We sell site lighting from a catalogue to fire services, rescue teams and road-repair crews. They ask for light from above where a mast can't stand, so we need a tethered lighting multirotor drone to fly from our existing ground box and cable reel.

1. Volume is 200 a year. Works cost is at most €3,500 each, with tooling spread over the first two years.
2. It gives at least 50,000 lumens on the ground. Crews aim the lamps by hand, at least 50° to either side of straight down.
3. It hovers at 30 m on our cable: 3 mm round, 13 g/m, two supply cores and an earth. That is 0.39 kg to carry.
4. The cable brings 400 V DC, 3 A continuous and 4.5 A in peaks. Everything aboard may use 900 W in a steady, lit hover, before conversion losses.
5. Mass is at most 3 kg without cable.
6. It takes off from a 0.9 m square pad, propellers included. It packs without tools into a case 600 x 600 x 250 mm inside.
7. If the reel jams, the cable's attachment takes 45 N straight down at full thrust, and 230 N at 45° when the jam is met in a climb.
8. If the supply fails, it can still fly for 3 minutes to land. The light may go out.
9. The operator can cut power to the propellers at the aircraft or by radio, whatever the flight computer does.
10. It holds position, height and heading unattended in 8 m/s wind, and sends a picture aimed anywhere from level to straight down.
11. It works at night in rain, with full light in air up to 30 °C. Nobody can touch 400 V.
12. Crews replace propeller blades and landing gear with hand tools.

We have machining, sheet-metal, welding, printing, finishing and electronics assembly in house. Regular suppliers do castings, extrusions, mouldings, composites, rubber, springs and cable sets.

The designer's answer:

**What hovering on a cable asks**

I budget 2.5 kg for the aircraft. With 0.39 kg of cable that weighs 2.89 × 9.81 = 28 N. My tally by piece comes nearer 2.7 kg, so I size the hover for 4 × 7.8 = 31 N. Full thrust is 4 × 17.5 = 70 N, and 70 − 25 N of aircraft gives the 45 N jam. The 230 N jam is 163 N down and 163 N sideways. For landing I take one foot touching first at three times the weight, 75 N, with 30 N sideways.

**Four large rotors on an H**

| Choice | Alternative | Why it loses |
|---|---|---|
| Four 381 mm rotors | Six of 286 mm, which fill the pad's width in two rows of three with 20 mm gaps | They sweep 0.39 m² against 0.46, so hover takes about 9 % more power. That breaks the 900 W. |
| | Four of 330 mm | Hover power rises by 381/330, about 50 W. There is no room for it. |
| H frame | X frame | Lamps on diagonal arms tilt about skewed axes. On an H all four axes are parallel. |
| Four lamps under the arms | One lamp under the body | The centre lies 100 mm outside every rotor's wash, so some 320 W of heat would need its own fans. |
| 7075 tube | Carbon tube | Carbon saves about 75 g in all five tubes. The cost aim decides, unless the parachute needs that mass. |

The discs span 793 x 801 mm. A 20 x 17 mm spine joins two cross arms of 14 x 12 mm tube. A landing on one foot loads an arm most: 75 N × 136 mm + 30 N × 107 mm = 13.4 N·m at its first pin hole. That is 135 MPa, or about 405 at the hole's edge, where 7075-T6 yields at about 500. At 3 kg with the parachute it is up to 480, so a drop test has to confirm it.

The legs are 107 mm long. The camera's lens then clears level ground by 12 mm at its lowest.

**Lean the motors to hold heading**

Each motor leans 7° toward the centre line on a wedge. Drag alone gives a yaw lever of 0.135 N·m / 7.8 N = 17 mm. The lean adds 210 × sin 7° = 26 mm. Both act the same way with clockwise propellers at near left and far right. Yaw control grows 2.5 times for under 1 % of thrust.

| Axis | Needs | Has |
|---|---|---|
| Rotor, direct drive | 0.135 N·m in hover, 0.3 at full thrust | 0.3 rated, 0.5 peak |
| Blade hinge | 8 N·mm to hold the blade's weight | 45 N·mm from a wave spring |
| Lamp tilt | about 0.02 N·m from weight | about 1 N·m from two clamps, to be tested |
| Camera pan and tilt | a balanced 34 g camera | 0.02 N·m in the bought gimbal |

The motor turns 380 rpm per volt. Full speed, 7,000 rpm, takes 18.4 V before losses, so it also flies on a 22 V battery.

**Blades that fold and don't tear out**

At full speed a blade pulls about 610 N. Its 4 mm shoulder screw bears in the hub below and in a cap above, at under 50 MPa in each. The blade's nylon eye carries 610 / (9.8 × 3.9) = 16 MPa, about 50 at the bore, so its life is to be spin-tested. Ribs on the hub stop the folded blade at a right angle. With the blades folded inward the aircraft measures about 480 x 495 x 196 mm.

**Light cooled by the wash**

Eight LEDs of 8,400 lm give 67,000 lm bare. I expect about 60,000 through the lenses. Each lamp takes 36 V × 3.6 A = 130 W, of which about 80 W is heat. With their base, its 44 fins have 0.035 m² in the propeller's wash, and I estimate 50 K over the air.

In still air that fails, so the lamps light only while the rotors run. A thermistor dims them from 85 °C, and a cut-out opens at 105 °C. Pins in the arm end the tilt at 60°, with the lamp about 12 mm under the blades.

**Keep the cable's pull off the plastic**

A saddle bonded to the spine reaches through the floor on four feet, and the tether anchor hangs on these. Both stand at least 1 mm clear of the body. The sideways 163 N acts 57 mm below the joint, so each of the two loaded M2.5 screws takes about 390 N, or 115 MPa, where even soft stainless steel yields at 210. An aramid cord carries the pull past the plug; its grip on the cable isn't drawn yet.

**Power, rescue and stop**

A bought 1.5 kW converter makes 28 V. In hover the motors take 4 × 2.9 A, the lamps 4 × 4.9 A and the electronics 22 W: 896 W in all. Charging the rescue battery would add 6 W and pass the 900, so the controller has to keep the charger off while the lamps are lit. Full thrust with full light would need 1.6 kW, so the controller dims the lamps there.

A 1.1 Ah battery takes over if the supply fails. At 16 A, electronics included, 0.9 Ah would last only 3.4 minutes, so the controller must wait for a full pack, which gives 4.1. Neither rule is in the model yet, which takes off from 0.9 Ah. The last 0.2 Ah costs about 50 minutes on the charger. A latching button and the receiver's kill contact share one loop that holds the arms' switches on. Either one opens it.

Leads enter the spine through two side windows, turn in the tees and run inside the arms. Each lamp's lead leaves through a grommet in the arm's side. The 400 V terminals are potted, and their board is coated and covered.

**Pieces and how they are made**

At 200 a year, a body mould with slides would weigh on the cost aim. Powder printing takes the bosses, ledges and windows without tooling. Blades and lenses justify moulds: 800 a year of each hand, and 800 lenses.

| Pieces | Material | Process | What it asks of the shape |
|---|---|---|---|
| Spine, arms | 7075-T6 | sawn tube, drilled, milled | stock sections |
| Tees, motor mounts, wedges, saddle | 6061-T6 | milled | few set-ups |
| Collars, anchor | 6061-T6 | turned, milled | round bodies |
| Hubs | 7075-T6 | milled | pilot and pivots in one set-up |
| Legs | 7075-T6 | laser-cut | flat |
| Lids, keepers, caps, brackets, bezels, hatch, radar plate | 6061-T6 | laser-cut, some then milled | flat blanks |
| Top cover | 5052-H32 | laser-cut, bent | two flanges |
| Lamp and converter sinks | 6063-T6 | skived | straight thin fins |
| Blades | PA6-GF30 | injection moulded | tails thick enough to fill |
| Lenses | PC | injection moulded | draft |
| Shell, floor, hood, puck, radar case, inlet cover | PA12 | powder printed | open for powder removal |
| Tee covers | phenolic laminate | routed | flat |
| Gaskets, pads, filter | foam, silicone | laser-cut | flat |
| Three board types | FR4 | etched, assembled, coated | masked sockets |

Bought: motors, speed controllers, LEDs, converter, fans, battery, flight controller, radios, satellite and radar modules, gimbal camera, connectors and fasteners.

**Assembly and service**

The spine is slid through the empty body shell, and the lamp brackets onto the arms. Then the frame is screwed in a flat jig, bonded and cured. Converter, distribution board, flight controller and radios go in while the body is open above and below. Lamps, motors, legs and propellers follow. The arms' plugs are pushed home from below before the floor closes the body. The battery comes out through its own hatch. A leg comes off with two screws. Blades are matched in pairs, and a pair comes off with its two shoulder screws.

**Check against the brief**

1. Cost: not costed; pieces, work and tooling over 400 aircraft have to be summed before release. The aim chose aluminium tube and the printed body.
2. Light: about 60,000 lm; lifting the parachute takes about 33 of the lamps' 549 W, which leaves 56,000, to be tested. Aim: met, 60° each way.
3. 30 m with 0.39 kg: met by calculation, with thrust about 2.1 times the weight, parachute included.
4. Supply: not shown. 896 W with the charger off spares only 4 W, so it is to be measured in hover, and any excess taken off the lamps. Current: met, 2.3 A continuous and 4 A peak.
5. Mass: 2.5 to 2.7 kg by estimate. The parachute and the second switch must share the 0.3 kg left, so all is to be weighed.
6. Pad: met, 793 x 801 mm. Case: met, about 480 x 495 x 196 mm.
7. Jammed reel: the anchor's screws hold by calculation. The spine at its windows and the cord's grip have to be worked out, then all is to be pull-tested.
8. Supply failure: met by calculation once the full-pack rule is in, 4.1 minutes if the full battery is run empty, to be flown. Three minutes take 0.8 of the 1.1 Ah. With a parachute's weight they take about 0.9, and 0.2 stays in a new pack. Age eats into that, so the pack gets a test discharge every six months and is changed below 1 Ah.
9. Stop by radio: missed if the flight controller fails, for it feeds the receiver, whose kill contact stays closed without power. The receiver needs its own 5 V from the distribution board. At the aircraft: missed while the propellers turn, for the button lies between them and can't be reached safely. The loop needs a second switch that can be reached from outside the discs, yet stays inside the pad and folds away by hand for the case. Its folding arm, the leads across the fold, and how to keep the tether or a hard landing from tripping it have to be worked out.
10. Position, height and heading in wind: to be tested. Camera: tilt met, 25° up to 90° down. It pans 135° each way, so the aircraft must turn to look into the last 90°.
11. Rain: to be tested. Full light at 30 °C: about 80 °C at the sink, only 5 K below dimming, to be tested. 400 V: met, enclosed; no opening is wider than 8 mm, and a test finger is 12.
12. Field repair: met with hex keys; the screws are reset in threadlocker.

I see three weak spots, and can't accept the first. Losing one rotor brings a quadcopter down, here onto crews at work. It needs a parachute that opens without the flight controller, within the 0.3 kg left under the mass limit; its opening height is to be drop-tested, and the power to carry it must come off the lamps. What triggers it, and where it can leave clear of the propellers, have to be worked out. The model below still lacks this and both changes under 9, and can't be released without them. The lamps can't serve as ground lights. The lamp boards' hottest copper may run 55 to 70 K above their mounts, which needs measuring first.

design.py (build123d, millimetres) builds the pieces and their assembly, and ends with product, the parts list, where each made piece names the folder of its shop programs. Its other words: bodies: what moves as one, the first standing still; joins: how the copies of a body hold; joints: a tree, each at 0 in the pose drawn; stops: copies that meet at the end of a range; cables: drawn only; order: each copy with the way it comes from, and how far; show: about six seconds of the product at work; in_place: wound, tied or threaded where it sits; yearly: how many are made in a year; spec: the ratings, loads, sizes and flows of such a product; drives: what moves each axis; tools: tool points with their payload; balances: it walks, flies, swims or balances. Part 1 of 4:

FILE: design.py
"""Tethered lighting quadcopter: H frame, four folding propellers, four twin lamps, 400 V tether."""
import math

from build123d import *


# ---------------------------------------------------------------- frame
AXIS_Z = 107  # height of the tubes' axes
ARM_Y = 210  # each arm from the centre
ARM_D, ARM_BORE = 14, 12  # stock tube 14 x 12
SPINE_D, SPINE_BORE = 20, 17  # stock tube 20 x 17
ARM_WAY, SPINE_WAY = 12, 18  # the cable ways behind the sockets
BOND = 0.1  # play of a bonded tube in its socket
LEAD_IN = 0.5
ARM_SLEEVE_D, SPINE_SLEEVE_D = 18, 25
ARM_FROM, ARM_TO = 12, 175  # ends of an arm tube, from the centre line
ARM_SLOT, ARM_SLOT_X = (10, 5), 119.5  # in the far side, where the tube doesn't strain: passes the lamp's lead with its plugs
ARM_GROMMET_LIP, ARM_LEAD_ANGLE, ARM_LEAD_RUN = (1, 0.6), 35, 6  # the lips' width and thickness, the lead's slant through them, and how far it keeps it
SPINE_WINDOW_Y, SPINE_WINDOW = 20, (30, 12)  # ways in for the harness
SPINE_GROMMET_LIP, SPINE_GROMMET_T = (1, 0.8), 1  # the lips' width and thickness, and the rubber over the window's edge
ARM_HOLE, SPINE_HOLE = 2.1, 2.6  # take the tips of the sleeves' M2 and M2.5 screws, which end inside the tube's wall

TEE = 26  # side of the tee's block
TEE_FRONT, TEE_BACK, TEE_REACH = -10, 12, 34
TEE_SPINE_STOP = 10
TEE_ARM_SCREW, TEE_SPINE_SCREW = 24, 27
TEE_COVER_T, TEE_COVER_PITCH, TEE_COVER_TAP = 1.5, 20, 5.5
TEE_COVER_SCREWS = [(x * TEE_COVER_PITCH / 2, z * TEE_COVER_PITCH / 2) for x in (-1, 1) for z in (-1, 1)]
TEE_FOOT_SCREWS, TEE_FOOT_TAP = [(-8.5, 3), (8.5, 3)], 4.5  # carry the radar
TEE_WIRE_Y, TEE_WIRE_D = -2.5, 11.5  # room for the radar's grommet
SPINE_END = ARM_Y - TEE_SPINE_STOP

COLLAR_L, COLLAR_FLANGE_D, COLLAR_FLANGE_T = 20, 36.5, 3.5
COLLAR_FLAT = 16.5  # under the axis, clear of the floor
COLLAR_SCREW_Y = 10.5  # radial screws, from the body's face
COLLAR_BOLT_R, COLLAR_BOLT_ANGLES = 16, (90, 235, 305)
LIMITER, LIMITER_HEAD, LIMITER_HOLE = (2.2, 3.2, 2.5), (5.5, 0.5), 3.1  # bore, shank and length of a steel sleeve through the wall, which takes each screw's clamp
LIMITER_SEAT = LIMITER[1] + 0.05  # the sleeves' ends enter the flange and key it
SADDLE_RING, SADDLE_PLATE, SADDLE_FOOT_D, SADDLE_TAP = (24, 6), (20, 30, 4), 6, 7  # hangs the tether's anchor on the spine
SADDLE_UNDER, SADDLE_BLEND = 11.5, 6.5  # from the axis to the plate's underside, below which the 400 V cores pass

# ---------------------------------------------------------------- motor mount, from the motor's seat on the arm's axis, +x outward
MOTOR_X, TILT = 211, 7
MOUNT_IN, MOUNT_OUT, MOUNT_W = -35, 29, 38
MOUNT_BOTTOM, MOUNT_TOP = -10.5, 9.5
MOUNT_NOSE, MOUNT_CORNER_R = (6, 7), 4  # the bevel of the inner corners, along and across
MOUNT_WALL, MOUNT_FLOOR, MOUNT_POCKET_R = 1.8, 1.5, 3.2
MOUNT_SLEEVE_END, MOUNT_SCREW_X = -57, -47
LID_T, LID_TAP, LID_BOSS_R = 2.5, 6.5, 2.8
LID_SCREWS = [(x, y) for x in (-27, 24) for y in (-13.5, 13.5)]
LID_SEAT_D, LID_SEAT_DEEP = 6.5, 0.5  # spot faces square to the motor's screws
LID_WINDOW, LID_WINDOW_X = (12, 9), 5  # passes the phase leads
LIGHT_X, LIGHT_HOLE = 20.5, 5
LEG_SCREWS_X, LEG_SCREW_Z = (-7, 3), -3.5
LEG_PAD, LEG_PAD_TOP = (18, 7), 0.5  # thickens both side walls for the leg's screws, and carries and cools the lamp board, on a film of thermal paste
LEG_T = 3
LEG_INNER, LEG_OUTER, LEG_TIP = -21, 9.5, 5.5
LEG_STEP = (-13.5, -3)  # the shoulder in the leg's top edge
LEG_HOLES = [(-14, 14), (-30, 6), (-43, 6), (-56, 5.5), (-69, 5)]  # height and diameter, on the leg's middle line
KEEPER = (17, 6.5, 1.5)
WEDGE_D, WEDGE_BORE, WEDGE_MID = 30, 18, 3.3
ESC, ESC_X, ESC_PAD = (34, 18, 7), -3, 0.5
DRAIN_D, DRAINS = 3, [(-28.5, 0), (22.5, 0)]  # rain that passes the motor leaves through the floor
DRIVER, DRIVER_X, DRIVER_NOTCH = (42, 33.6), sum(LEG_SCREWS_X) / 2, (13, 10)  # the lamp board, notched for the phase leads
DRIVER_SCREWS, DRIVER_TAP = [(0, -14.6), (0, 14.6)], 5.5
DRIVER_FEED, DRIVER_LAMP_Y, DRIVER_DIM_Y = (-15.2, 13.9), -0.5, 8.3  # its 28 V pads, and the sockets for the LEDs and the dimming
DRIVER_GUARDS, SOCKET_MOUTH = (-10.5, -12.1), 2.4  # the heat guards' socket, 9 from the lid's boss for a plug of 5.7

# ---------------------------------------------------------------- motor 4208: base with four M3 on a 25 circle, seat with a 4 spigot and two M3 at 12
MOTOR_D, MOTOR_H, MOTOR_BOLT_R, MOTOR_TAP = 49, 23, 12.5, 5.5
MOTOR_BOLTS = [(MOTOR_BOLT_R * math.cos(math.radians(a)), MOTOR_BOLT_R * math.sin(math.radians(a))) for a in (45, 315, 135, 225)]
BELL_FROM, BELL_TO, SEAT_D = 8.5, 20.5, 20
STATOR_D, STATOR_Z, STATOR_H, SLOTS, MAGNETS = 42, 10.5, 8, 12, 14
SHAFT_D, BEARING_D, BEARING_W, BEARING_ZS, BEARING_TUBE_D = 4, 9, 4, (1.4, 15.5), 12  # bearing 684
PHASE_LEADS = [(7.5 * math.cos(math.radians(a)), 7.5 * math.sin(math.radians(a))) for a in (-22, 0, 22)]

# ---------------------------------------------------------------- propeller
PROP_D, HINGE_R = 381, 25
HUB_W, HUB_T, HUB_FLOOR, HUB_END_R, HUB_BOLT_X = 18, 4, 3, 7, 6
RIB_T, RIB_H, RIB_X = 3, 6.7, 17.8  # the ribs stop a folding blade
CAP_T, CAP_SLOT = 2, (19, 7)
PIVOT_D, SLIP_T = 4, 0.5  # shoulder screw and nylon washer
FRICTION_RING, FRICTION_SET = (5, 6.6, 2.1), 1.8  # a wave spring under the blade, 2.8 long when free: its 30 N keep the blade flat, and hold it against 45 N mm
PIVOT_BORE = PIVOT_D + 0.04  # hub and cap both bear on the shoulder: a blade pulls 610 N at full speed
PIVOT_PILOT, PIVOT_PAD_X = 1.3, 21.5  # the shoulder's seat is sunk, and the hub as much thicker under it
ROOT_T, ROOT_R, ROOT_L = 3.9, 7, 13
BLADE_FROM = 8  # where the aerofoil starts, inside the root
# At even steps to the tip: leading edge, trailing edge, pitch angle, thickness.
BLADE_ROWS = [(6.2, 6.2, 0, 3.2), (7.8, 10, 9, 3.3), (10.5, 18.5, 16.5, 3.2), (11.6, 22, 18, 3.1), (11.8, 21.6, 16, 2.9), (11.7, 20.5, 14, 2.8),
              (11.4, 19.3, 12.4, 2.6), (11, 18, 11.1, 2.5), (10.6, 16.7, 10, 2.3), (10.1, 15.4, 9.2, 2.2), (9.6, 14.1, 8.5, 2), (9, 12.8, 7.9, 1.9),
              (8.4, 11.5, 7.3, 1.8), (7.7, 10.2, 6.8, 1.7), (6.4, 8.9, 6.4, 1.6), (1.5, 7.6, 6, 1.3)]
FOLD = 90

# ---------------------------------------------------------------- lamp, from its middle on the arm's axis
LAMP_X, LAMP_L, LAMP_W = 93.5, 82, 41
SINK_TOP, SINK_BASE = -18, 3
FIN_T, FIN_H, FIN_PITCH, FINS = 0.4, 9, 1.5, 23  # pitches on each side of the middle
FIN_XS = [k * FIN_PITCH for k in range(-FINS, FINS + 1) if abs(k) > 1]  # 0.035 m2 in all; the lead lies in the middle gap
FIN_TROUGH, FIN_TROUGH_Y, FIN_TROUGH_DEEP = (46, 10), 5.8, 3.8  # in the far fins' tips, 2 clear of the lead at the end of the swing
BRACKET_X, BRACKET_T, BRACKET_FOOT, BRACKET_WAIST, BRACKET_SHOULDER = 38, 4, 18, (11.5, 2), (7.2, 7)
EAR_W, EAR_ROOT, EAR_TOP, PINCH_Z, SLIT = 9, 7.9, 13, 10.6, 1.5
STOP_PIN, STOP_RECESS_R, STOP_RECESS_DEEP, LAMP_SWING = (2, 16), 10.3, 2.2, 60  # so far no corner of the lamp rises above its brackets, 12 under the blades
STOP_XS = [LAMP_X + end * (BRACKET_X - BRACKET_T / 2 + STOP_PIN[0] / 2) for end in (-1, 1)]  # one pin in each bracket's recess
DOME_X, DOME_R, DOME_H, DOME_WALL = 18, 17, 12, 2
LENS_T, BEZEL_T, LAMP_GASKET_T, LAMP_GASKET_SET = 1.4, 4, 2, 1.6
LENS_RIM, LENS_PLAY, GASKET_LAND = 1.6, 0.2, 3.1  # lens and gasket lie in a pocket of the bezel, which bears on the sink
BRIDGE_W, BRIDGE_H, BRIDGE_DRAFT = 26, 3.6, 15  # joins the domes, and holds the lead's end and both heat guards
LAMP_END_SCREWS = [(x * BRACKET_X, y * 14.5) for x in (-1, 1) for y in (-1, 1)]
LAMP_MID_SCREWS = [(0, -17.8), (0, 17.8)]
BRACKET_BORE, BRACKET_TAP = ARM_D + 0.04, 6
LED, LED_T, LED_FACE_D, LED_SCREW, GRAPHITE_T = 19, 1.2, 14.5, 7.5, 0.2
LED_SCREWS = [(side * (DOME_X + k * LED_SCREW), k * LED_SCREW) for side in (-1, 1) for k in (-1, 1)]
LED_SCREW_DEEP = 5.5  # each hole notches the foot of one fin
CUT_OUT, CUT_OUT_Y, THERMISTOR, THERMISTOR_Y = (14, 7, 3.6), -4, (4, 2.4, 1.8), 2.5  # between the LEDs
LAMP_WIRE, LAMP_WIRE_Y, LAMP_WIRE_D = 2.6, 8.5, 4.2  # the lamp's round lead and its hole
LAMP_GROMMET = (LAMP_WIRE, 5.4, 0.6)  # bore as stretched by the lead, and lips

# ---------------------------------------------------------------- body, in the aircraft's own frame
BODY_X, BODY_Y, BODY_BOTTOM, BODY_TOP = 60, 44, 88, 162  # half width, half depth, heights
WALL, FLOOR_T = 2, 2
FLOOR_Z = BODY_BOTTOM + FLOOR_T
PILOT, PASS, BOSS_D = 1.75, 2.4, 5.5  # for the 2.2 tapping screws
LUG_XS, LUG_Z, LUG_R = (-47, -20.5, 20.5, 47), 92.3, 3.3
COVER_T, COVER_R, COVER_FLANGE = 1, 2, 6.5
COVER_GASKET_T, COVER_GASKET_SET = 2, 1.35  # under the cover and under the puck
STOP_COLLAR = 4.4  # round each screw through these gaskets: it bears the screw and sets the squeeze
RIM_Z = BODY_TOP - COVER_T - COVER_GASKET_SET
OPENING = (95, 74)
COVER_KEY = 4  # the far middle screw stands so far aside: the cover, which carries the compass, fits one way only
COVER_SCREWS = [(x * 51.5 + COVER_KEY * (x == 0 and y == 1), y * 41) for x in (-1, 0, 1) for y in (-1, 0, 1) if x or y]
SHELF_X, SHELF_Z = (10.5, 48.5), 131
PUCK_D, PUCK_H, PUCK_WALL, PUCK_EDGE_R, PUCK_FOOT = 42, 34, 1.5, 3, (44, 1)
PUCK_RECESS = (18, 0.4)
PUCK_SCREW_R = 17
PUCK_SCREWS = [(PUCK_SCREW_R * math.cos(math.radians(a)), PUCK_SCREW_R * math.sin(math.radians(a))) for a in (90, 210, 330)]
GNSS, GNSS_PATCH, GNSS_SCREWS, GNSS_WAY = (27, 13), 18, [(-9, 0), (9, 0)], 10
COVER_GROMMET = (6, 13, 1.5)  # bore and lips, in the satellite module's way
GNSS_SPACER = (2.2, 4, 15)  # lifts the compass 40 above the nearest power copper

POWER_Z = 125  # middle of the converter, its sink, its cover and the fan
CONVERTER, WINDOW_PLAY = (13, 62, 44), 0.5
CONVERTER_X = GRAPHITE_T - BODY_X  # its base plate, on a graphite pad
TERMINAL, TERMINAL_X, TERMINAL_YS = (9, 8), -40.5, (-7, 7)  # its 28 V posts, plus first, tapped M4
INPUT_SOCKET, INPUT_AT = (7, 12, 10), (-43.3, 21, 104)  # its shrouded 400 V socket, open below
INPUT_PLUG, INPUT_DEEP, INPUT_PITCH, INPUT_BARB = (4.8, 9.8, 13), 8, 3, (4, 1.5, 0.5)
POWER_SINK, POWER_SINK_BASE = (70, 60), 3
POWER_FIN_T, POWER_FIN_H, POWER_FIN_L, POWER_FIN_PITCH, POWER_FINS = 0.5, 21, 40, 1.8, 33  # level fins, 0.055 m2
SINK_GASKET, SINK_GASKET_T, SINK_GASKET_SET = (68, 50), 1.5, 1  # in a recess round the window
SINK_SCREWS = [(y * 24, z * 27) for y in (-1, 1) for z in (-1, 1)]
CONVERTER_SCREWS = [(y * 24, z * 17) for y in (-1, 1) for z in (-1, 1)]
HOOD, HOOD_WALL, HOOD_FLANGE_W, SCALLOP_R = (31.5, 82, 64), 1.5, 87, 3.4
HOOD_PITCH, HOOD_PANEL = 28.5, (22.5, 21, 0.7)  # of its screws, and of the raised panels between them
HOOD_SCREWS = [(y * 40.5, z * HOOD_PITCH) for y in (-1, 1) for z in (-1, 0, 1)]
HOOD_VENT_X, HOOD_VENT_D, HOOD_VENT_PITCH, HOOD_VENTS = -3.3, 1.6, 3.2, 6
HOOD_SLOT, HOOD_SLOT_YS = (25, 4), (22.5, 27.7, 32.9)
SHROUD_T, SHROUD_GAP = 1.2, 0.4  # two ribs close the room over the fins' tips, so that all air runs between the fins
FAN, FAN_T, FAN_PITCH = 35, 20, 29
FAN_HOLE, FAN_PILOT, FAN_BOSS = 3.2, 2.3, (6.5, 4.5)  # for the 2.9 tapping screws
FAN_WAY, FAN_WIRE_Y, FAN_WIRE_Z = (7, 4.3), -37.35, 140  # passes the fan's plug
VENT_FAN, VENT_FAN_T, VENT_FAN_PITCH, VENT_AT = 20, 6, 16, (-2, 141.5)
FAN_GROMMET, FAN_LEAD_Z = (6, HOOD_WALL, 2.5, 9, 1), -22.3  # hole, which passes a fan's plug, wall, bore and lips; the big fan's lies under its frame
VENT_WIRE_AT, BAFFLE_T = (12.7, 143), 1.2  # behind the small fan's frame
RADIO_ANTENNA_AT, RECEIVER_ANTENNA_AT, BUTTON_AT = (18, 134), (-12, 114), (10, 117.5)
FITTING_TAIL = 6.5  # behind the wall's outer face

# What the body hides
BATTERY, BATTERY_X, BATTERY_PLAY = (35, 72, 36), 31, 1
PAD, PAD_T, PAD_SET, PAD_XS = (38, 62), 4, 2.5, (37.5, 29.5)  # one on the hatch, under pack and plug, and one under the shelf
WELL_X, WELL_Y = (BATTERY_X - BATTERY[0] / 2 - BATTERY_PLAY, BATTERY_X + BATTERY[0] / 2 + BATTERY_PLAY), BATTERY[1] / 2 + BATTERY_PLAY
TRAY_T, TRAY_H, TRAY_CORNER = 1.5, 10, 5
BATTERY_PLUG, BATTERY_PLUG_PITCH = (15.8, 8.1, 33), 7.2  # XT60, mated
BAY_END = BODY_X - WALL - 0.2  # the plug lies on the hatch, between the pack and the right wall
BAY_X, BAY_Z, BAY_L = BAY_END - BATTERY_PLUG[1] / 2, BODY_BOTTOM + PAD_SET + BATTERY_PLUG[0] / 2, BATTERY_PLUG[2] + 0.6
HATCH_T, HATCH_X, HATCH_Y = 1.5, (12.8, 59), 43.5
HATCH_SCREWS = [(28, side * 40.5) for side in (-1, 1)]
HATCH_PASS = 3.1  # their way through the floor, ISO 273 coarse, for floor and shell are both sintered
INSERT, INSERT_HOLE = (3.5, 4), 3.1  # heat-set, M2.5, for the screws that are often opened; its knurl melts into the wall
PRESS_DRILL = 3.15  # sizes the sintered holes of inserts and limiters
FLOOR_RIB_T, FLOOR_RIB_END, FLOOR_RIB_WAY, EARTH_WAY = 2, 38, (10, 5.2), (3, 4.5)  # two ribs stiffen the floor and part its bays
FLOOR_DRAINS, FLOOR_DRAIN_D = [(-54.5, -33), (-54.5, 33)], 4  # in the converter's bay
FLOOR_SLOTS_Y, FLOOR_SLOT, FLOOR_SLOT_PITCH, FLOOR_SLOTS, FILTER = 28, (14, 2), 3.6, 5, (19, 20, 3)  # under the spine, a rib away from the 400 V parts
TETHER_WAY, GIMBAL_WAY = (22.4, 34, 3), 8  # saddle and anchor stand 1 clear of floor and ribs in the first, and the middle bay drains through it
BOARD_T, BOARD_R = 1.6, 2
INLET, INLET_AT, INLET_SCREWS = (24, 62), (-26.5, 0, 94.5), [(-8, -27.5), (8, -27.5), (8, 27.5)]
INLET_IN, INLET_OUT = (9, 0), (-9, INPUT_AT[1])  # the 400 V leads' pads
INLET_COVER_T, INLET_COVER_H, INLET_COVER_PLAY, INLET_WELL, INLET_SEAT = 1.2, 8, 0.3, 5, 4.6
LEAD_HOLES, PLUG_HOLES, LAMP_HOLES, BATTERY_HOLES = (6, 2.15), (5, 1.8), (4.8, 1.6), (7.2, 3)  # pitch and diameter
BUS, BUS_AT = (56, 72), (-18, 0, 135)  # it lies on the converter's posts and on four lugs of the shell
BUS_FEED, BUS_FEED_HOLES = (TERMINAL_X - BUS_AT[0], 0), (TERMINAL_YS[1] - TERMINAL_YS[0], 4.3)
BUS_SCREWS, BUS_HOLE, BUS_LUG_H = [(u, side * 32) for u in (BUS_FEED[0], 24) for side in (-1, 1)], 3, 6  # wide holes, for the posts place the board
TERMINAL_WASHER = (4.1, 7.6, 0.9)
ARM_PLUG_X, ARM_PLUGS, PLUG = -29, {(-1, -1): -23.5, (1, -1): -8, (1, 1): 8, (-1, 1): 23.5}, (10.2, 5.2, 18)  # y of each arm's plug under the board; XT30, mated
BUS_BATTERY, BUS_THERMISTOR, BUS_FAN, BUS_GIMBAL, BUS_CONTROLLER, BUS_STOP = (11, 32), (-13.5, 32), (-12, -32), (-3.2, -32), (13, -32), (-21, -25)
BUS_BRAKE, BRAKE_HOLES = (3, 1), (60.96, 1.2)  # the brake resistor lies under the board, on the 2.4 inch pitch of its leads
BRAKE, BRAKE_LEAD = (12.5, 48, 12.5), 0.8
CONTROLLER, CONTROLLER_AT, CONTROLLER_PITCH, DAMPER_H = 36, (30, 0, 137), 30.5, 2
CONTROLLER_SOCKET = (5, 22, 4.2)  # a row of keyed sockets along each edge
RADIO, RADIO_AT, RECEIVER, RECEIVER_AT = (25, 20, 5), (31, 29.5), (16, 14, 3.5), (36, -27)
ANCHOR_FLANGE, ANCHOR_D, ANCHOR_H, ANCHOR_BORE, ANCHOR_BOLT_R, ANCHOR_CORD = (33, 4), 21, 19, 16, 13.5, 2
ANCHOR_PITCH, ANCHOR_FLATS = 1, 23.5
ANCHOR_Z, ANCHOR_NECK = BODY_BOTTOM - 1.3, (19, 4.5)  # the flange stays clear of the floor; the neck rises above it and holds the potting, 4 over the terminals
ANCHOR_SCREWS = [(ANCHOR_BOLT_R * math.cos(math.radians(a)), ANCHOR_BOLT_R * math.sin(math.radians(a))) for a in (60, 120, 240, 300)]
CORD_AT, EARTH_AT, EARTH_WAY_Y = (0, ANCHOR_BOLT_R), (0, -ANCHOR_BOLT_R), -33.6
EARTH_SPACER, LOCK_WASHER, RING_T, RING_BARREL, RING_L = (3.2, 6, 4), (3.1, 6.2, 0.8), 0.75, 3.3, 15  # crimp ring terminal M3 on a spacer through the floor
EARTH_Z = ANCHOR_Z + EARTH_SPACER[2] + RING_BARREL / 2
SOCKET_THREAD, SOCKET_TAIL, SOCKET_TAIL_D, SOCKET_FLANGE = 9, 19.5, 12, (20, 4.5)  # push-pull connector of size 1K in its M16 x 1 panel thread
SOCKET_Z, SOCKET_POLES, TETHER_WIRE = ANCHOR_Z - ANCHOR_H, [(0, -3), (0, 3), (3, 0)], 1.6  # plus, return and earth, and their cores
CORE_Z = INLET_AT[2] - TETHER_WIRE / 2  # they run to the inlet board's underside
COUPLING, LATCH, TETHER_PLUG = (10, 14), (10.8, 9, 1.5), (13, 34)  # the plug's nose, its latch ring and its body

GIMBAL_AT, GIMBAL_SCREWS, GIMBAL_WIRE_X, GIMBAL_PLATE_T = (-36, -12), [(0, -23), (0, 23)], -12, 2  # its screws go in from below
GIMBAL_DAMPERS = [(x * 11.5, y * 15) for x in (-1, 1) for y in (-1, 1)]
PAN_DROP, TILT_DROP, CAMERA_DIP = 19.5, 51.5, 10

RADAR, RADAR_Y, RADAR_WALL, RADAR_PLATE_T = (41, 34, 18.5), 1, 1.5, 1.5
RADAR_SCREWS = [(x * 17, y * 13.5) for x in (-1, 1) for y in (-1, 1)]
RADAR_GASKET_T, RADAR_GASKET_SET, RADAR_POST_D = 1.5, 1, 7.6  # the gasket's land runs round each screw
RADAR_BOARD, RADAR_BOARD_Y, RADAR_BOARD_Z, RADAR_BOARD_SCREWS = (25, 27), -1.8, -7.2, [(-9.5, 8.5), (9.5, -8.5)]
RADAR_WINDOW_D, RADAR_GUTTER, RADAR_DRAIN_D = 18, 0.5, 4  # the window is half a wave thick, and the bottom round it so much lower, with two drains
RADAR_WIRE_D, RADAR_GROMMET = 8, (2.5, 11, 1.5)  # passes the radar's plug, and closes on its lead
RADAR_SOCKET, RADAR_SOCKET_X, RADAR_SEALANT = (9, 3.2), -8, 0.15  # sealed USB-C, bedded in silicone
RADAR_SOCKET_Z = RADAR_BOARD_Z + BOARD_T + RADAR_SOCKET[1] / 2

X, Y, Z = Vector(1, 0, 0), Vector(0, 1, 0), Vector(0, 0, 1)
STANDING = (Align.CENTER, Align.CENTER, Align.MIN)
HANGING = (Align.CENTER, Align.CENTER, Align.MAX)


# ================================================================ features
def facing(at, way):
    """The place at a point whose z points the given way."""
    return Location(Plane(Vector(at), z_dir=Vector(way)))


def boss(at, way, d, length, mode=Mode.ADD):
    """A round boss at one point, or at each of a list of points."""
    with Locations(*[facing(p, way) for p in (at if isinstance(at, list) else [at])]):
        Cylinder(d / 2, length, align=STANDING, mode=mode)


def hole(at, way, d, depth):
    boss(at, way, d, depth, Mode.SUBTRACT)


def block(xs, ys, zs, mode=Mode.ADD):
    with Locations((min(xs), min(ys), min(zs))):
        Box(abs(xs[1] - xs[0]), abs(ys[1] - ys[0]), abs(zs[1] - zs[0]), align=Align.MIN, mode=mode)


def cone(at, way, d, depth):
    """A 90 degree countersink, d across at the face."""
    with Locations(facing(Vector(at) - Vector(way), way)):
        Cone(d / 2 + 1, d / 2 - depth, depth + 1, align=STANDING, mode=Mode.SUBTRACT)


def socket(at, way, tube_d, depth):
    """The bore for a bonded tube, with its lead-in and its shoulder."""
    hole(at, way, tube_d + BOND, depth)
    cone(at, way, tube_d + BOND + 2 * LEAD_IN, 2 * LEAD_IN)


def tapped(at, way, d, depth):
    """A blind thread at its major diameter, and the tap drill's hole beyond it."""
    hole(at, way, d, depth)
    hole(at, way, d - PITCH[d], depth + 2.5 * PITCH[d])


def both(size):
    return (-size / 2, size / 2)


PITCH = {2: 0.4, 2.5: 0.45, 3: 0.5, 4: 0.7}


# ================================================================ frame
def make_spine_tube():
    with BuildPart() as tube:
        boss((0, -SPINE_END, 0), Y, SPINE_D, 2 * SPINE_END)
        hole((0, -SPINE_END, 0), Y, SPINE_BORE, 2 * SPINE_END)
        for side in (-1, 1):
            for y, ways in ((BODY_Y + COLLAR_SCREW_Y, (X, -X, Z, -Z)), (ARM_Y - TEE_SPINE_SCREW, (Z, -Z))):
                for way in ways:
                    hole((0, side * y, 0), way, SPINE_HOLE, SPINE_D)
        hole((0, 0, 0), Z, ARM_HOLE, SPINE_D)  # the saddle's screw
        with BuildSketch(Plane.YZ):
            with Locations((-SPINE_WINDOW_Y, 0), (SPINE_WINDOW_Y, 0)):
                SlotOverall(*SPINE_WINDOW)
        extrude(amount=-SPINE_D, mode=Mode.SUBTRACT)
    return tube.part


def make_arm_tube():
    with BuildPart() as tube:
        boss((ARM_FROM, 0, 0), X, ARM_D, ARM_TO - ARM_FROM)
        hole((ARM_FROM, 0, 0), X, ARM_BORE, ARM_TO - ARM_FROM)
        hole((TEE_ARM_SCREW, 0, -ARM_D), Z, ARM_HOLE, 2 * ARM_D)
        hole((MOTOR_X + MOUNT_SCREW_X, -ARM_D, 0), Y, ARM_HOLE, 2 * ARM_D)
        hole([(x, 0, -ARM_D) for x in STOP_XS], Z, STOP_PIN[0] + 0.05, 2 * ARM_D)
        with BuildSketch(Plane.XZ):
            with Locations((ARM_SLOT_X, 0)):
                SlotOverall(*ARM_SLOT)
        extrude(amount=-ARM_D, mode=Mode.SUBTRACT)
    return tube.part


def wall_patch(size, outside, inside):
    """An oval patch of the +y side of a tube along x, between two diameters."""
    with BuildPart() as patch:
        with BuildSketch(Plane.XZ):
            SlotOverall(*size)
        extrude(amount=-outside)
        boss((-size[0], 0, 0), X, outside, 2 * size[0], Mode.INTERSECT)
        hole((-size[0], 0, 0), X, inside, 2 * size[0])
    return patch.part


def make_arm_grommet():
    """On the tube's axis, at the middle of its slot."""
    (wide, thick), slant = ARM_GROMMET_LIP, math.radians(ARM_LEAD_ANGLE)
    lip, way = [size + 2 * wide for size in ARM_SLOT], Vector(-math.cos(slant), math.sin(slant), 0)
    patches = [wall_patch(ARM_SLOT, ARM_D, ARM_BORE), wall_patch(lip, ARM_D + 2 * thick, ARM_D), wall_patch(lip, ARM_BORE, ARM_BORE - 2 * thick)]
    with BuildPart() as grommet:
        add(patches)
        hole(Y * (ARM_D + ARM_BORE) / 4 - way * ARM_D / 2, way, LAMP_WIRE, ARM_D)
    return grommet.part


def make_spine_grommet():
    """On the tube's axis, which is x here, at the middle of a window."""
    wide, thick = SPINE_GROMMET_LIP
    lip = [size + 2 * wide for size in SPINE_WINDOW]
    patches = [wall_patch(SPINE_WINDOW, SPINE_D, SPINE_BORE), wall_patch(lip, SPINE_D + 2 * thick, SPINE_D), wall_patch(lip, SPINE_BORE, SPINE_BORE - 2 * thick)]
    with BuildPart() as grommet:
        add(patches)
        with BuildSketch(Plane.XZ):
            SlotOverall(*[size - 2 * SPINE_GROMMET_T for size in SPINE_WINDOW])
        extrude(amount=-SPINE_D, mode=Mode.SUBTRACT)
    return grommet.part


def make_tee():
    with BuildPart() as tee:
        block(both(TEE), (TEE_FRONT, TEE_BACK), both(TEE))
        boss((-TEE_REACH, 0, 0), X, ARM_SLEEVE_D, 2 * TEE_REACH)
        boss((0, TEE_BACK, 0), Y, SPINE_SLEEVE_D, TEE_REACH - TEE_BACK)
        hole((0, TEE_FRONT, 0), Y, SPINE_WAY, TEE_REACH - TEE_FRONT)
        hole((-TEE_REACH, 0, 0), X, ARM_WAY, 2 * TEE_REACH)
        socket((0, TEE_REACH, 0), -Y, SPINE_D, TEE_REACH - TEE_SPINE_STOP)
        for side in (-1, 1):
            socket((side * TEE_REACH, 0, 0), -side * X, ARM_D, TEE_REACH - ARM_FROM)
            hole((side * TEE_ARM_SCREW, 0, -TEE), Z, 2, 2 * TEE)
        hole((0, TEE_SPINE_SCREW, -TEE), Z, 2.5, 2 * TEE)
        for x, z in TEE_COVER_SCREWS:
            tapped((x, TEE_FRONT, z), Y, 2, TEE_COVER_TAP)
        for x, y in TEE_FOOT_SCREWS:
            tapped((x, y, -TEE / 2), Z, 2.5, TEE_FOOT_TAP)
        hole((0, TEE_WIRE_Y, 0), -Z, TEE_WIRE_D, TEE)
    return tee.part


def make_tee_cover():
    with BuildPart() as cover:
        with BuildSketch():
            RectangleRounded(TEE, TEE, 1)
            with Locations(*TEE_COVER_SCREWS):
                Circle(1.1, mode=Mode.SUBTRACT)
        extrude(amount=TEE_COVER_T)
    return cover.part


COLLAR_BOLTS = [(COLLAR_BOLT_R * math.cos(math.radians(a)), COLLAR_BOLT_R * math.sin(math.radians(a))) for a in COLLAR_BOLT_ANGLES]


def make_spine_collar():
    """z = 0 is the flange's face on the inside of the wall; +y is up."""
    with BuildPart() as collar:
        Cylinder(COLLAR_FLANGE_D / 2, COLLAR_FLANGE_T, align=HANGING)
        Cylinder(SPINE_SLEEVE_D / 2, WALL + COLLAR_L, align=STANDING)
        chamfer(collar.edges().filter_by(GeomType.CIRCLE).group_by(Axis.Z)[-1], LEAD_IN)
        socket((0, 0, WALL + COLLAR_L), -Z, SPINE_D, WALL + COLLAR_L + COLLAR_FLANGE_T)
        cone((0, 0, -COLLAR_FLANGE_T), Z, SPINE_D + BOND + 2 * LEAD_IN, 2 * LEAD_IN)
        for way in (X, -X, Y, -Y):
            hole((0, 0, WALL + COLLAR_SCREW_Y), way, 2.5, SPINE_SLEEVE_D)
        block(both(COLLAR_FLANGE_D), (-COLLAR_FLANGE_D, -COLLAR_FLAT), (-COLLAR_FLANGE_T, 0), Mode.SUBTRACT)
        for x, y in COLLAR_BOLTS:
            hole((x, y, 0), -Z, LIMITER_SEAT, LIMITER[2] - WALL)
            hole((x, y, 0), -Z, 2, COLLAR_FLANGE_T)
    return collar.part


def make_collar_limiter():
    """z = 0 is under its head."""
    bore, d, length = LIMITER
    with BuildPart() as limiter:
        Cylinder(LIMITER_HEAD[0] / 2, LIMITER_HEAD[1], align=STANDING)
        Cylinder(d / 2, length, align=HANGING)
        hole((0, 0, -length), Z, bore, length + LIMITER_HEAD[1])
    return limiter.part


SADDLE_DROP = AXIS_Z - ANCHOR_Z


def saddle_outline(down):
    """Along the spine: the ring, blended into a plate that ends so far under the axis."""
    with BuildSketch() as outline:
        Circle(SADDLE_RING[0] / 2)
        Rectangle(SADDLE_PLATE[0], SADDLE_DROP, align=(Align.CENTER, Align.MAX))
        fillet(outline.vertices().filter_by(lambda v: -SADDLE_UNDER < v.Y < -1), SADDLE_BLEND)
        split(bisect_by=Plane.XZ.offset(down), keep=Keep.BOTTOM)
    return outline.sketch


def make_tether_saddle():
    """On the spine's axis. Its feet stand through the floor on the anchor, so that the tether pulls on no plastic."""
    (ring_d, ring_w), (_, long, thick) = SADDLE_RING, SADDLE_PLATE
    with BuildPart() as saddle:
        extrude(Plane.XZ * saddle_outline(SADDLE_UNDER), long / 2, both=True)
        for side in (-1, 1):
            block(both(ring_d), (side * ring_w / 2, side * long / 2), (thick - SADDLE_UNDER, ring_d), Mode.SUBTRACT)
        boss([(x, y, -SADDLE_UNDER) for x, y in ANCHOR_SCREWS], -Z, SADDLE_FOOT_D, SADDLE_DROP - SADDLE_UNDER)
        hole((0, -long / 2, 0), Y, SPINE_D + BOND, long)
        hole((0, 0, 0), Z, 2, ring_d)
        for x, y in ANCHOR_SCREWS:
            tapped((x, y, -SADDLE_DROP), Z, 2.5, SADDLE_TAP)
    return saddle.part


# ================================================================ motor mount and leg
def mount_outline():
    half, (along, across) = MOUNT_W / 2, MOUNT_NOSE
    with BuildSketch() as outline:
        Polygon((MOUNT_IN, -half + across), (MOUNT_IN + along, -half), (MOUNT_OUT, -half), (MOUNT_OUT, half), (MOUNT_IN + along, half), (MOUNT_IN, half - across), align=None)
        fillet(outline.vertices().filter_by(lambda v: v.X > MOUNT_IN + 1), MOUNT_CORNER_R)
    return outline.sketch


def mount_pocket(pads):
    """The room for the speed controller, round the lid's bosses and, lower down, the leg's pads."""
    left, right, half = MOUNT_IN + MOUNT_WALL, MOUNT_OUT - MOUNT_WALL, MOUNT_W / 2 - MOUNT_WALL
    (x0, _), (x1, y1) = LID_SCREWS[0], LID_SCREWS[-1]
    x0, x1, y1 = x0 + LID_BOSS_R, x1 - LID_BOSS_R, y1 - LID_BOSS_R
    middle, pad_y = sum(LEG_SCREWS_X) / 2, MOUNT_W / 2 - LEG_PAD[1]
    ramp = [(middle - LEG_PAD[0] / 2 - 3, half), (middle - LEG_PAD[0] / 2, pad_y), (middle + LEG_PAD[0] / 2, pad_y), (middle + LEG_PAD[0] / 2 + 3, half)] if pads else []
    side = [(left, y1), (x0, y1), (x0, half), *ramp, (x1, half), (x1, y1), (right, y1)]
    with BuildSketch() as pocket:
        Polygon(*[(x, -y) for x, y in side], *side[::-1], align=None)
        round_bosses = pocket.vertices().filter_by(lambda v: left + 1 < v.X < right - 1 and abs(v.Y) < half - 1)
        corners = pocket.vertices().filter_by(lambda v: v not in round_bosses)
        fillet(corners, MOUNT_POCKET_R)
        fillet(pocket.vertices().filter_by(lambda v: any((Vector(v) - Vector(w)).length < 0.01 for w in round_bosses)), 2.5)
    return pocket.sketch


def make_motor_mount():
    with BuildPart() as mount:
        extrude(Pos(0, 0, MOUNT_BOTTOM) * mount_outline(), MOUNT_TOP - MOUNT_BOTTOM, dir=Z)
        boss((MOUNT_IN, 0, 0), -X, ARM_SLEEVE_D, MOUNT_IN - MOUNT_SLEEVE_END)
        extrude(Pos(0, 0, MOUNT_TOP) * mount_pocket(False), MOUNT_TOP - LEG_PAD_TOP, dir=-Z, mode=Mode.SUBTRACT)
        extrude(Pos(0, 0, LEG_PAD_TOP) * mount_pocket(True), LEG_PAD_TOP - MOUNT_BOTTOM - MOUNT_FLOOR, dir=-Z, mode=Mode.SUBTRACT)
        socket((MOUNT_SLEEVE_END, 0, 0), X, ARM_D, ARM_TO - MOTOR_X - MOUNT_SLEEVE_END)
        hole((MOUNT_SLEEVE_END, 0, 0), X, ARM_WAY, MOUNT_IN + 5 - MOUNT_SLEEVE_END)
        hole((MOUNT_SCREW_X, -ARM_SLEEVE_D, 0), Y, 2, 2 * ARM_SLEEVE_D)
        for x, y in LID_SCREWS:
            tapped((x, y, MOUNT_TOP), -Z, 2.5, LID_TAP)
        for x in LEG_SCREWS_X:  # on both sides, so that left and right share the mount
            hole((x, -MOUNT_W / 2, LEG_SCREW_Z), Y, 3, MOUNT_W)
        for u, v in DRIVER_SCREWS:
            tapped((DRIVER_X + u, v, LEG_PAD_TOP), -Z, 2, DRIVER_TAP)
        hole([(x, y, MOUNT_BOTTOM) for x, y in DRAINS], Z, DRAIN_D, MOUNT_FLOOR)
    return mount.part


SEAT_ON_LID = Pos(0, 0, LID_T + WEDGE_MID) * Rot(0, -TILT, 0)  # the motor's base, from the lid's underside
MOTOR_WAY = Vector(-math.sin(math.radians(TILT)), 0, math.cos(math.radians(TILT)))
SEAT_BOLTS = [(SEAT_ON_LID * Pos(x, y, 0)).position for x, y in MOTOR_BOLTS]
LID_BOLTS = [p - MOTOR_WAY * ((p.Z - LID_SEAT_DEEP) / MOTOR_WAY.Z) for p in SEAT_BOLTS]  # where the heads of the motor's screws bear


def lid_blank():
    with BuildSketch() as blank:
        add(mount_outline())
        with Locations(*LID_SCREWS):
            Circle(1.35, mode=Mode.SUBTRACT)
        with Locations((LIGHT_X, 0)):
            Circle(LIGHT_HOLE / 2 + 0.05, mode=Mode.SUBTRACT)
        with Locations((LID_WINDOW_X, 0)):
            RectangleRounded(*LID_WINDOW, 2, mode=Mode.SUBTRACT)
    return blank.sketch


def make_mount_lid():
    with BuildPart() as lid:
        extrude(lid_blank(), LID_T, dir=Z)
        for at in LID_BOLTS:
            hole(at - MOTOR_WAY, MOTOR_WAY, 3.2, 2 * LID_T)
            hole(at, -MOTOR_WAY, LID_SEAT_D, LID_T)
    return lid.part


def make_motor_wedge():
    """z = 0 is the motor's seat."""
    with BuildPart() as wedge:
        with BuildSketch():
            Circle(WEDGE_D / 2)
            Circle(WEDGE_BORE / 2, mode=Mode.SUBTRACT)
            with Locations(*MOTOR_BOLTS):
                Circle(1.6, mode=Mode.SUBTRACT)
        extrude(amount=-2 * WEDGE_MID)
        split(bisect_by=Plane(SEAT_ON_LID.inverse() * Pos(0, 0, LID_T)), keep=Keep.TOP)
    return wedge.part


def make_leg():
    """Flat, with x as on the mount and y up from the arm's axis."""
    with BuildPart() as leg:
        with BuildSketch() as outline:
            Polygon((LEG_INNER, -AXIS_Z), (LEG_INNER + LEG_TIP, -AXIS_Z), (LEG_OUTER, 0), (LEG_STEP[0], 0), LEG_STEP, (LEG_INNER, LEG_STEP[1]), align=None)
            fillet(outline.vertices(), 1.1)
            for y, d in LEG_HOLES:
                outer = LEG_OUTER + (LEG_OUTER - LEG_INNER - LEG_TIP) * y / AXIS_Z
                with Locations(((LEG_INNER + outer) / 2, y)):
                    Circle(d / 2, mode=Mode.SUBTRACT)
            with Locations(*[(x, LEG_SCREW_Z) for x in LEG_SCREWS_X]):
                Circle(1.6, mode=Mode.SUBTRACT)
        extrude(amount=LEG_T / 2, both=True)
    return leg.part


def make_leg_keeper():
    with BuildPart() as keeper:
        with BuildSketch():
            RectangleRounded(KEEPER[0], KEEPER[1], 2)
            with GridLocations(LEG_SCREWS_X[1] - LEG_SCREWS_X[0], 0, 2, 1):
                Circle(1.6, mode=Mode.SUBTRACT)
        extrude(amount=KEEPER[2])
    return keeper.part


def make_speed_controller():
    with BuildPart() as esc:
        with BuildSketch():
            RectangleRounded(ESC[0], ESC[1], 1.5)
        extrude(amount=ESC[2])
        with Locations(*[(x, 0, ESC[2]) for x in (-13, -10, -7, -4, -1)]):
            Box(1.5, ESC[1], 2, mode=Mode.SUBTRACT)  # the ribs of its heat plate
    return esc.part


def make_thermal_pad():
    with BuildPart() as pad:
        Box(ESC[0] - 2, ESC[1] - 2, ESC_PAD, align=STANDING)
    return pad.part


def make_position_light():
    with BuildPart() as light:
        Cylinder(4, 2.4, align=STANDING)
        fillet(light.edges().group_by(Axis.Z)[-1], 1.2)
        boss((0, 0, 2), Z, 3, 1.2)
        Cylinder(LIGHT_HOLE / 2, 6, align=HANGING)
    return light.part


# ================================================================ motor, bought as one unit
def make_motor_base():
    with BuildPart() as base:
        Cylinder(WEDGE_D / 2, BELL_FROM - 0.5, align=STANDING)
        hole((0, 0, MOTOR_TAP), Z, WEDGE_D - 3, BELL_FROM)
        with Locations((0, 0, 4.2)):
            with PolarLocations(WEDGE_D / 2, 4):
                Box(8, 10, 3.4, mode=Mode.SUBTRACT)  # air windows
        Cylinder(BEARING_TUBE_D / 2, BEARING_ZS[1] + BEARING_W, align=STANDING)
        hole((0, 0, 0), Z, BEARING_D - 1.5, MOTOR_H)
        hole((0, 0, 0), Z, BEARING_D, BEARING_ZS[0] + BEARING_W)
        hole((0, 0, BEARING_ZS[1]), Z, BEARING_D, BEARING_W)
        for x, y in MOTOR_BOLTS:
            hole((x, y, 0), Z, 3, MOTOR_TAP)
        for x, y in PHASE_LEADS:
            hole((x, y, 0), Z, 2.2, MOTOR_TAP)
    return base.part


def stator_teeth():
    with BuildSketch() as teeth:
        Circle(STATOR_D / 2)
        Circle(STATOR_D / 2 - 1.3, mode=Mode.SUBTRACT)
        with PolarLocations(STATOR_D / 2, SLOTS, 180 / SLOTS):
            Rectangle(4, 2, mode=Mode.SUBTRACT)
        with PolarLocations(14.5, SLOTS):
            Rectangle(11.4, 2.6)
        Circle(9.5)
        Circle(BEARING_TUBE_D / 2, mode=Mode.SUBTRACT)
    return teeth.sketch


def make_motor_core():
    with BuildPart() as core:
        extrude(Pos(0, 0, STATOR_Z) * stator_teeth(), STATOR_H, dir=Z)
    return core.part


def make_motor_winding():
    with BuildPart() as winding:
        with BuildSketch(Plane.XY.offset(STATOR_Z - 1.5)):
            with PolarLocations(15, SLOTS):
                Trapezoid(8.2, 8.4, 78, rotation=90)
        extrude(amount=STATOR_H + 3)
        with BuildSketch(Plane.XY.offset(STATOR_Z - 1.5)):
            Circle(11.5)
            Circle(6.4, mode=Mode.SUBTRACT)  # the turns that join the coils
        extrude(amount=1.4)
        extrude(Pos(0, 0, STATOR_Z) * stator_teeth(), STATOR_H, dir=Z, mode=Mode.SUBTRACT)
    return winding.part


def make_motor_bearing():
    with BuildPart() as bearing:
        Cylinder(BEARING_D / 2, BEARING_W, align=STANDING)
        hole((0, 0, 0), Z, SHAFT_D + 0.04, BEARING_W)
        with BuildSketch(Plane.XY, Plane.XY.offset(BEARING_W - 0.3)):
            Circle(BEARING_D / 2 - 0.7)
            Circle(SHAFT_D / 2 + 0.8, mode=Mode.SUBTRACT)  # the shields
        extrude(amount=0.3, mode=Mode.SUBTRACT)
    return bearing.part


def make_motor_bell():
    r, top_bearing = MOTOR_D / 2, BEARING_ZS[1] + BEARING_W + 0.05
    with BuildPart() as bell:
        with BuildSketch(Plane.XZ):
            Polygon((0, 0.2), (SHAFT_D / 2, 0.2), (SHAFT_D / 2, 0.7), (1.6, 0.7), (1.6, 1.35), (SHAFT_D / 2, 1.35), (SHAFT_D / 2, top_bearing), (2.8, top_bearing), (2.8, 20),
                    (8.5, 20), (SEAT_D / 2 + 0.5, MOTOR_H - 1.5), (r - 1.3, BELL_TO - 1), (r - 1.3, BELL_FROM), (r, BELL_FROM), (r, BELL_TO - 0.6), (r - 0.8, BELL_TO + 0.2),
                    (SEAT_D / 2, MOTOR_H), (SHAFT_D / 2, MOTOR_H), (SHAFT_D / 2, MOTOR_H + 3), (1.6, MOTOR_H + 3.4), (0, MOTOR_H + 3.4), align=None)
        revolve(axis=Axis.Z)
        with BuildSketch(Plane.XY.offset(BELL_TO - 1)) as windows:
            with PolarLocations(16.8, 6, 30):
                Trapezoid(14, 8.5, 64, rotation=90)
            fillet(windows.vertices(), 1.8)
        extrude(amount=MOTOR_H, mode=Mode.SUBTRACT)
        for side in (-1, 1):
            hole((side * HUB_BOLT_X, 0, MOTOR_H), -Z, 3, 4)
    return bell.part


def make_motor_magnets():
    with BuildPart() as magnets:
        with BuildSketch(Plane.XY.offset(STATOR_Z - 0.5)):
            Circle(MOTOR_D / 2 - 1.3)
            Circle(STATOR_D / 2 + 0.3, mode=Mode.SUBTRACT)
            with PolarLocations(STATOR_D / 2 + 0.6, MAGNETS):
                Rectangle(2.6, 1.6, mode=Mode.SUBTRACT)
        extrude(amount=STATOR_H + 1)
    return magnets.part


def make_motor_clip():
    with BuildPart() as clip:
        with BuildSketch(Plane.XY.offset(0.75)):
            Circle(3.5)
            Circle(1.6, mode=Mode.SUBTRACT)
            with Locations((3, 0)):
                Rectangle(6, 2.7, mode=Mode.SUBTRACT)
        extrude(amount=0.6)
    return clip.part


# ================================================================ propeller
def hub_outline():
    with BuildSketch() as outline:
        with Locations((-HINGE_R, 0), (HINGE_R, 0)):
            Circle(HUB_END_R)
        Polygon(*[(s * x, s * y) for s in (-1, 1) for x, y in ((RIB_X, -HUB_W / 2), (HINGE_R + 2, -6.7), (HINGE_R + 2, 6.7), (RIB_X, HUB_W / 2))], align=None)
    return outline.sketch

def make_hub():
    with BuildPart() as hub:
        extrude(hub_outline(), HUB_T, dir=Z)
        extrude(hub_outline(), PIVOT_PILOT, dir=-Z)
        block((-PIVOT_PAD_X, PIVOT_PAD_X), both(HUB_W), (-PIVOT_PILOT, 0), Mode.SUBTRACT)
        block((-RIB_X, RIB_X), both(HUB_W), (HUB_T, HUB_T + RIB_H))
        block((RIB_T - RIB_X, RIB_X - RIB_T), both(HUB_W), (HUB_FLOOR, HUB_T + RIB_H), Mode.SUBTRACT)
        hole((0, 0, 0), Z, SHAFT_D + 0.05, HUB_T)
        for side in (-1, 1):
            hole((side * HUB_BOLT_X, 0, 0), Z, 3.2, HUB_T)
            hole((side * HINGE_R, 0, -PIVOT_PILOT), Z, 3, HUB_T)
            hole((side * HINGE_R, 0, HUB_T), -Z, PIVOT_BORE, PIVOT_PILOT)
    return hub.part


def cap_blank():
    with BuildSketch() as blank:
        add(hub_outline())
        SlotOverall(*CAP_SLOT, mode=Mode.SUBTRACT)  # lets a key reach the hub's screws
    return blank.sketch


def make_hub_cap():
    with BuildPart() as cap:
        extrude(cap_blank(), CAP_T, dir=Z)
        hole([(side * HINGE_R, 0, 0) for side in (-1, 1)], Z, PIVOT_BORE, CAP_T)
    return cap.part


def blade_stations():
    step = (PROP_D / 2 - HINGE_R - BLADE_FROM) / (len(BLADE_ROWS) - 1)
    return [(BLADE_FROM + k * step, *row) for k, row in enumerate(BLADE_ROWS)]


def aerofoil(x, lead, trail, pitch, thick):
    """One section across the blade, whose leading edge is at +y."""
    points = []
    for k in range(16):
        turn = math.pi / 2 + k * math.pi / 8
        along, up = math.cos(turn), math.sin(turn) * (1 + 0.4 * math.cos(turn) ** 2)  # a round nose; the tail thins as far as it will fill
        y = (lead - trail) / 2 + (lead + trail) / 2 * along
        points.append((x, y, y * math.tan(math.radians(pitch)) + thick / 2 * up * (1 + 0.3 * along) * (1 + 0.3 * up * min(pitch / 6, 1))))
    return Wire([Edge.make_spline(points, periodic=True, parameters=list(range(17)))])


def make_blade_ccw():
    with BuildPart() as blade:
        with BuildSketch() as root:
            Circle(ROOT_R)
            Rectangle(ROOT_L, 2 * ROOT_R, align=(Align.MIN, Align.CENTER))
            fillet(root.vertices().group_by(Axis.X)[-1], 1)
        extrude(amount=ROOT_T / 2, both=True)
        add(Solid.make_loft([aerofoil(*row) for row in blade_stations()]))
        hole((0, 0, -ROOT_T), Z, PIVOT_D + 0.2, 2 * ROOT_T)
    return blade.part


def make_blade_cw():
    with BuildPart() as blade:
        add(mirror(make_blade_ccw(), Plane.XZ, mode=Mode.PRIVATE))
    return blade.part


def make_pivot_screw():
    """Shoulder screw; z = 0 is the shoulder's seat."""
    shoulder = PIVOT_PILOT + RIB_H + CAP_T
    with BuildPart() as screw:
        boss((0, 0, shoulder), Z, 7, 3)
        chamfer(screw.edges().group_by(Axis.Z)[-1], 0.5)
        Cylinder(PIVOT_D / 2, shoulder, align=STANDING)
        Cylinder(1.5, HUB_T, align=HANGING)
        with BuildSketch(Plane.XY.offset(shoulder + 3)):
            RegularPolygon(1, 6, major_radius=False)
        extrude(amount=-1.5, mode=Mode.SUBTRACT)
    return screw.part


def make_washer(bore, d, t):
    with BuildPart() as washer:
        Cylinder(d / 2, t, align=STANDING)
        hole((0, 0, 0), Z, bore, t)
    return washer.part


# ================================================================ lamp
def stop_recess():
    """The sector that the pin sweeps, wider by the pin's radius on each side."""
    swing, reach = math.radians(LAMP_SWING), 3 * STOP_RECESS_R
    apex = STOP_PIN[0] / 2 / math.sin(swing)
    with BuildSketch() as recess:
        Circle(STOP_RECESS_R)
        Polygon((0, apex), *[(side * reach * math.sin(swing), apex - reach * math.cos(swing)) for side in (-1, 1)], align=None, mode=Mode.INTERSECT)
        fillet(recess.vertices().filter_by(lambda v: abs(v.X) > 1), 1.05)
    return recess.sketch


def bracket_outline(bore):
    side = [(BRACKET_FOOT, SINK_TOP), (BRACKET_FOOT, SINK_TOP + FIN_H), BRACKET_WAIST, BRACKET_SHOULDER, (EAR_W / 2, EAR_ROOT), (EAR_W / 2, EAR_TOP)]
    with BuildSketch() as outline:
        Polygon(*side, *[(-x, y) for x, y in side[::-1]], align=None)
        fillet(outline.vertices().filter_by(lambda v: v.Y > SINK_TOP + 1), 0.8)
        Circle(bore / 2, mode=Mode.SUBTRACT)
        Rectangle(SLIT, 2 * EAR_TOP, align=(Align.CENTER, Align.MIN), mode=Mode.SUBTRACT)
    return outline.sketch


def make_lamp_bracket():
    """Flat, y up; the recess for the stop pin is in the +z face."""
    with BuildPart() as bracket:
        extrude(bracket_outline(BRACKET_BORE), BRACKET_T / 2, both=True)
        extrude(Pos(0, 0, BRACKET_T / 2) * stop_recess(), STOP_RECESS_DEEP, dir=-Z, mode=Mode.SUBTRACT)
        hole((0, PINCH_Z, 0), X, 2.2, EAR_W)
        hole((0, PINCH_Z, 0), -X, 2, EAR_W)
        for _, x in LAMP_END_SCREWS[:2]:
            tapped((x, SINK_TOP, 0), Y, 2, BRACKET_TAP)
    return bracket.part


def make_lamp_sink():
    """z = 0 is the LEDs' face."""
    with BuildPart() as sink:
        Box(LAMP_L, LAMP_W, SINK_BASE, align=STANDING)
        with Locations(*[(x, 0, SINK_BASE) for x in FIN_XS]):
            Box(FIN_T, LAMP_W, FIN_H, align=STANDING)
        (run, d), trough_z = FIN_TROUGH, SINK_BASE + FIN_H - FIN_TROUGH_DEEP + FIN_TROUGH[1] / 2
        hole((-run / 2, FIN_TROUGH_Y, trough_z), X, d, run)
        with Locations(*[(x, FIN_TROUGH_Y, trough_z) for x in both(run)]):
            Sphere(d / 2, mode=Mode.SUBTRACT)
        for spots, d, deep in ((LAMP_END_SCREWS, 2.2, SINK_BASE), (LAMP_MID_SCREWS, 2, SINK_BASE), (LED_SCREWS, 2, LED_SCREW_DEEP), ([(0, LAMP_WIRE_Y)], LAMP_WIRE_D, SINK_BASE)):
            hole([(x, y, 0) for x, y in spots], Z, d, deep)
    return sink.part


def lens_outline(more):
    """Both domes and the bridge between them, seen from below and grown by so much."""
    with BuildSketch() as outline:
        with Locations((-DOME_X, 0), (DOME_X, 0)):
            Circle(DOME_R + more)
        Rectangle(2 * DOME_X, BRIDGE_W + 2 * more)
    return outline.sketch


def make_lamp_gasket():
    with BuildPart() as gasket:  # soft silicone, 30 Shore A
        extrude(lens_outline(LENS_RIM), LAMP_GASKET_T, dir=-Z)
        extrude(lens_outline(LENS_RIM - GASKET_LAND), LAMP_GASKET_T, dir=-Z, mode=Mode.SUBTRACT)
    return gasket.part


def dome(r, top, high):
    """A full, flat-crowned dome that hangs from z = top."""
    with BuildPart() as solid:
        with BuildSketch(Plane.XZ):
            with BuildLine():
                Spline((r, top), (0.9 * r, top - 0.58 * high), (0.56 * r, top - 0.91 * high), (0, top - high), tangents=((-0.05, -1), (-1, 0)))
                Polyline((0, top - high), (0, top), (r, top))
            make_face()
        revolve(axis=Axis.Z)
    return solid.part


def bridge(wide, top, high):
    """A drafted trough from dome to dome that hangs from z = top."""
    with BuildPart() as solid:
        with BuildSketch(Plane.YZ):
            with Locations((0, top)):
                Trapezoid(wide, high, 90 - BRIDGE_DRAFT, rotation=180, align=(Align.CENTER, Align.MIN))
        extrude(amount=DOME_X, both=True)
    return solid.part


def lens_hollow():
    cup, trough = dome(DOME_R - DOME_WALL, 0, LENS_T + DOME_H - DOME_WALL), bridge(BRIDGE_W - 2 * LENS_T, 0, BRIDGE_H)
    with BuildPart() as hollow:
        add(trough)
        with Locations((-DOME_X, 0), (DOME_X, 0)):
            add(cup)
    return hollow.part


def make_lamp_lens():
    """z = 0 is the face on the gasket."""
    cup, trough, hollow = dome(DOME_R, -LENS_T, DOME_H), bridge(BRIDGE_W, -LENS_T, BRIDGE_H), lens_hollow()
    with BuildPart() as lens:
        extrude(lens_outline(LENS_RIM), LENS_T, dir=-Z)
        add(trough)
        with Locations((-DOME_X, 0), (DOME_X, 0)):
            add(cup)
        add(hollow, mode=Mode.SUBTRACT)
    return lens.part


def bezel_blank():
    with BuildSketch() as blank:
        RectangleRounded(LAMP_L, LAMP_W, 2)
        add(lens_outline(LENS_PLAY), mode=Mode.SUBTRACT)
    return blank.sketch


def make_lamp_bezel():
    """z = 0 is the face on the sink; no screw passes through the lens or bears on it."""
    with BuildPart() as bezel:
        extrude(bezel_blank(), BEZEL_T, dir=-Z)
        extrude(lens_outline(LENS_RIM + LENS_PLAY), LAMP_GASKET_SET + LENS_T, dir=-Z, mode=Mode.SUBTRACT)
        hole([(x, y, 0) for x, y in LAMP_END_SCREWS + LAMP_MID_SCREWS], -Z, 2.2, BEZEL_T)
    return bezel.part


def make_led():
    with BuildPart() as led:
        Box(LED, LED, LED_T, align=HANGING)
        Cylinder(LED_FACE_D / 2, LED_T + 0.6, align=HANGING)
        hole([(k * LED_SCREW, k * LED_SCREW, 0) for k in (-1, 1)], -Z, 2.2, LED_T)
    return led.part


def make_led_pad():
    with BuildPart() as pad:
        Box(LED, LED, GRAPHITE_T, align=HANGING)
        hole([(k * LED_SCREW, k * LED_SCREW, 0) for k in (-1, 1)], -Z, 2.2, GRAPHITE_T)
    return pad.part


def make_heat_guard(size):
    """The thermistor or the cut-out; z = 0 is the face on the sink."""
    with BuildPart() as guard:
        Box(*size, align=HANGING)
        fillet(guard.edges().filter_by(Axis.X), size[2] / 5)
    return guard.part


def make_grommet(hole_d, wall, bore, lip_d, lip_t):
    """A lip on each side of the wall; z = 0 is under the upper one."""
    with BuildPart() as grommet:
        boss([(0, 0, 0), (0, 0, -wall - lip_t)], Z, lip_d, lip_t)
        fillet(grommet.edges().filter_by(GeomType.CIRCLE), 0.4 * lip_t)
        Cylinder(hole_d / 2, wall, align=HANGING)
        hole((0, 0, lip_t), -Z, bore, wall + 2 * lip_t)
    return grommet.part


def make_stop_pin():
    with BuildPart() as pin:
        Cylinder(STOP_PIN[0] / 2, STOP_PIN[1], align=STANDING)
        chamfer(pin.edges().filter_by(GeomType.CIRCLE), 0.2)
    return pin.part
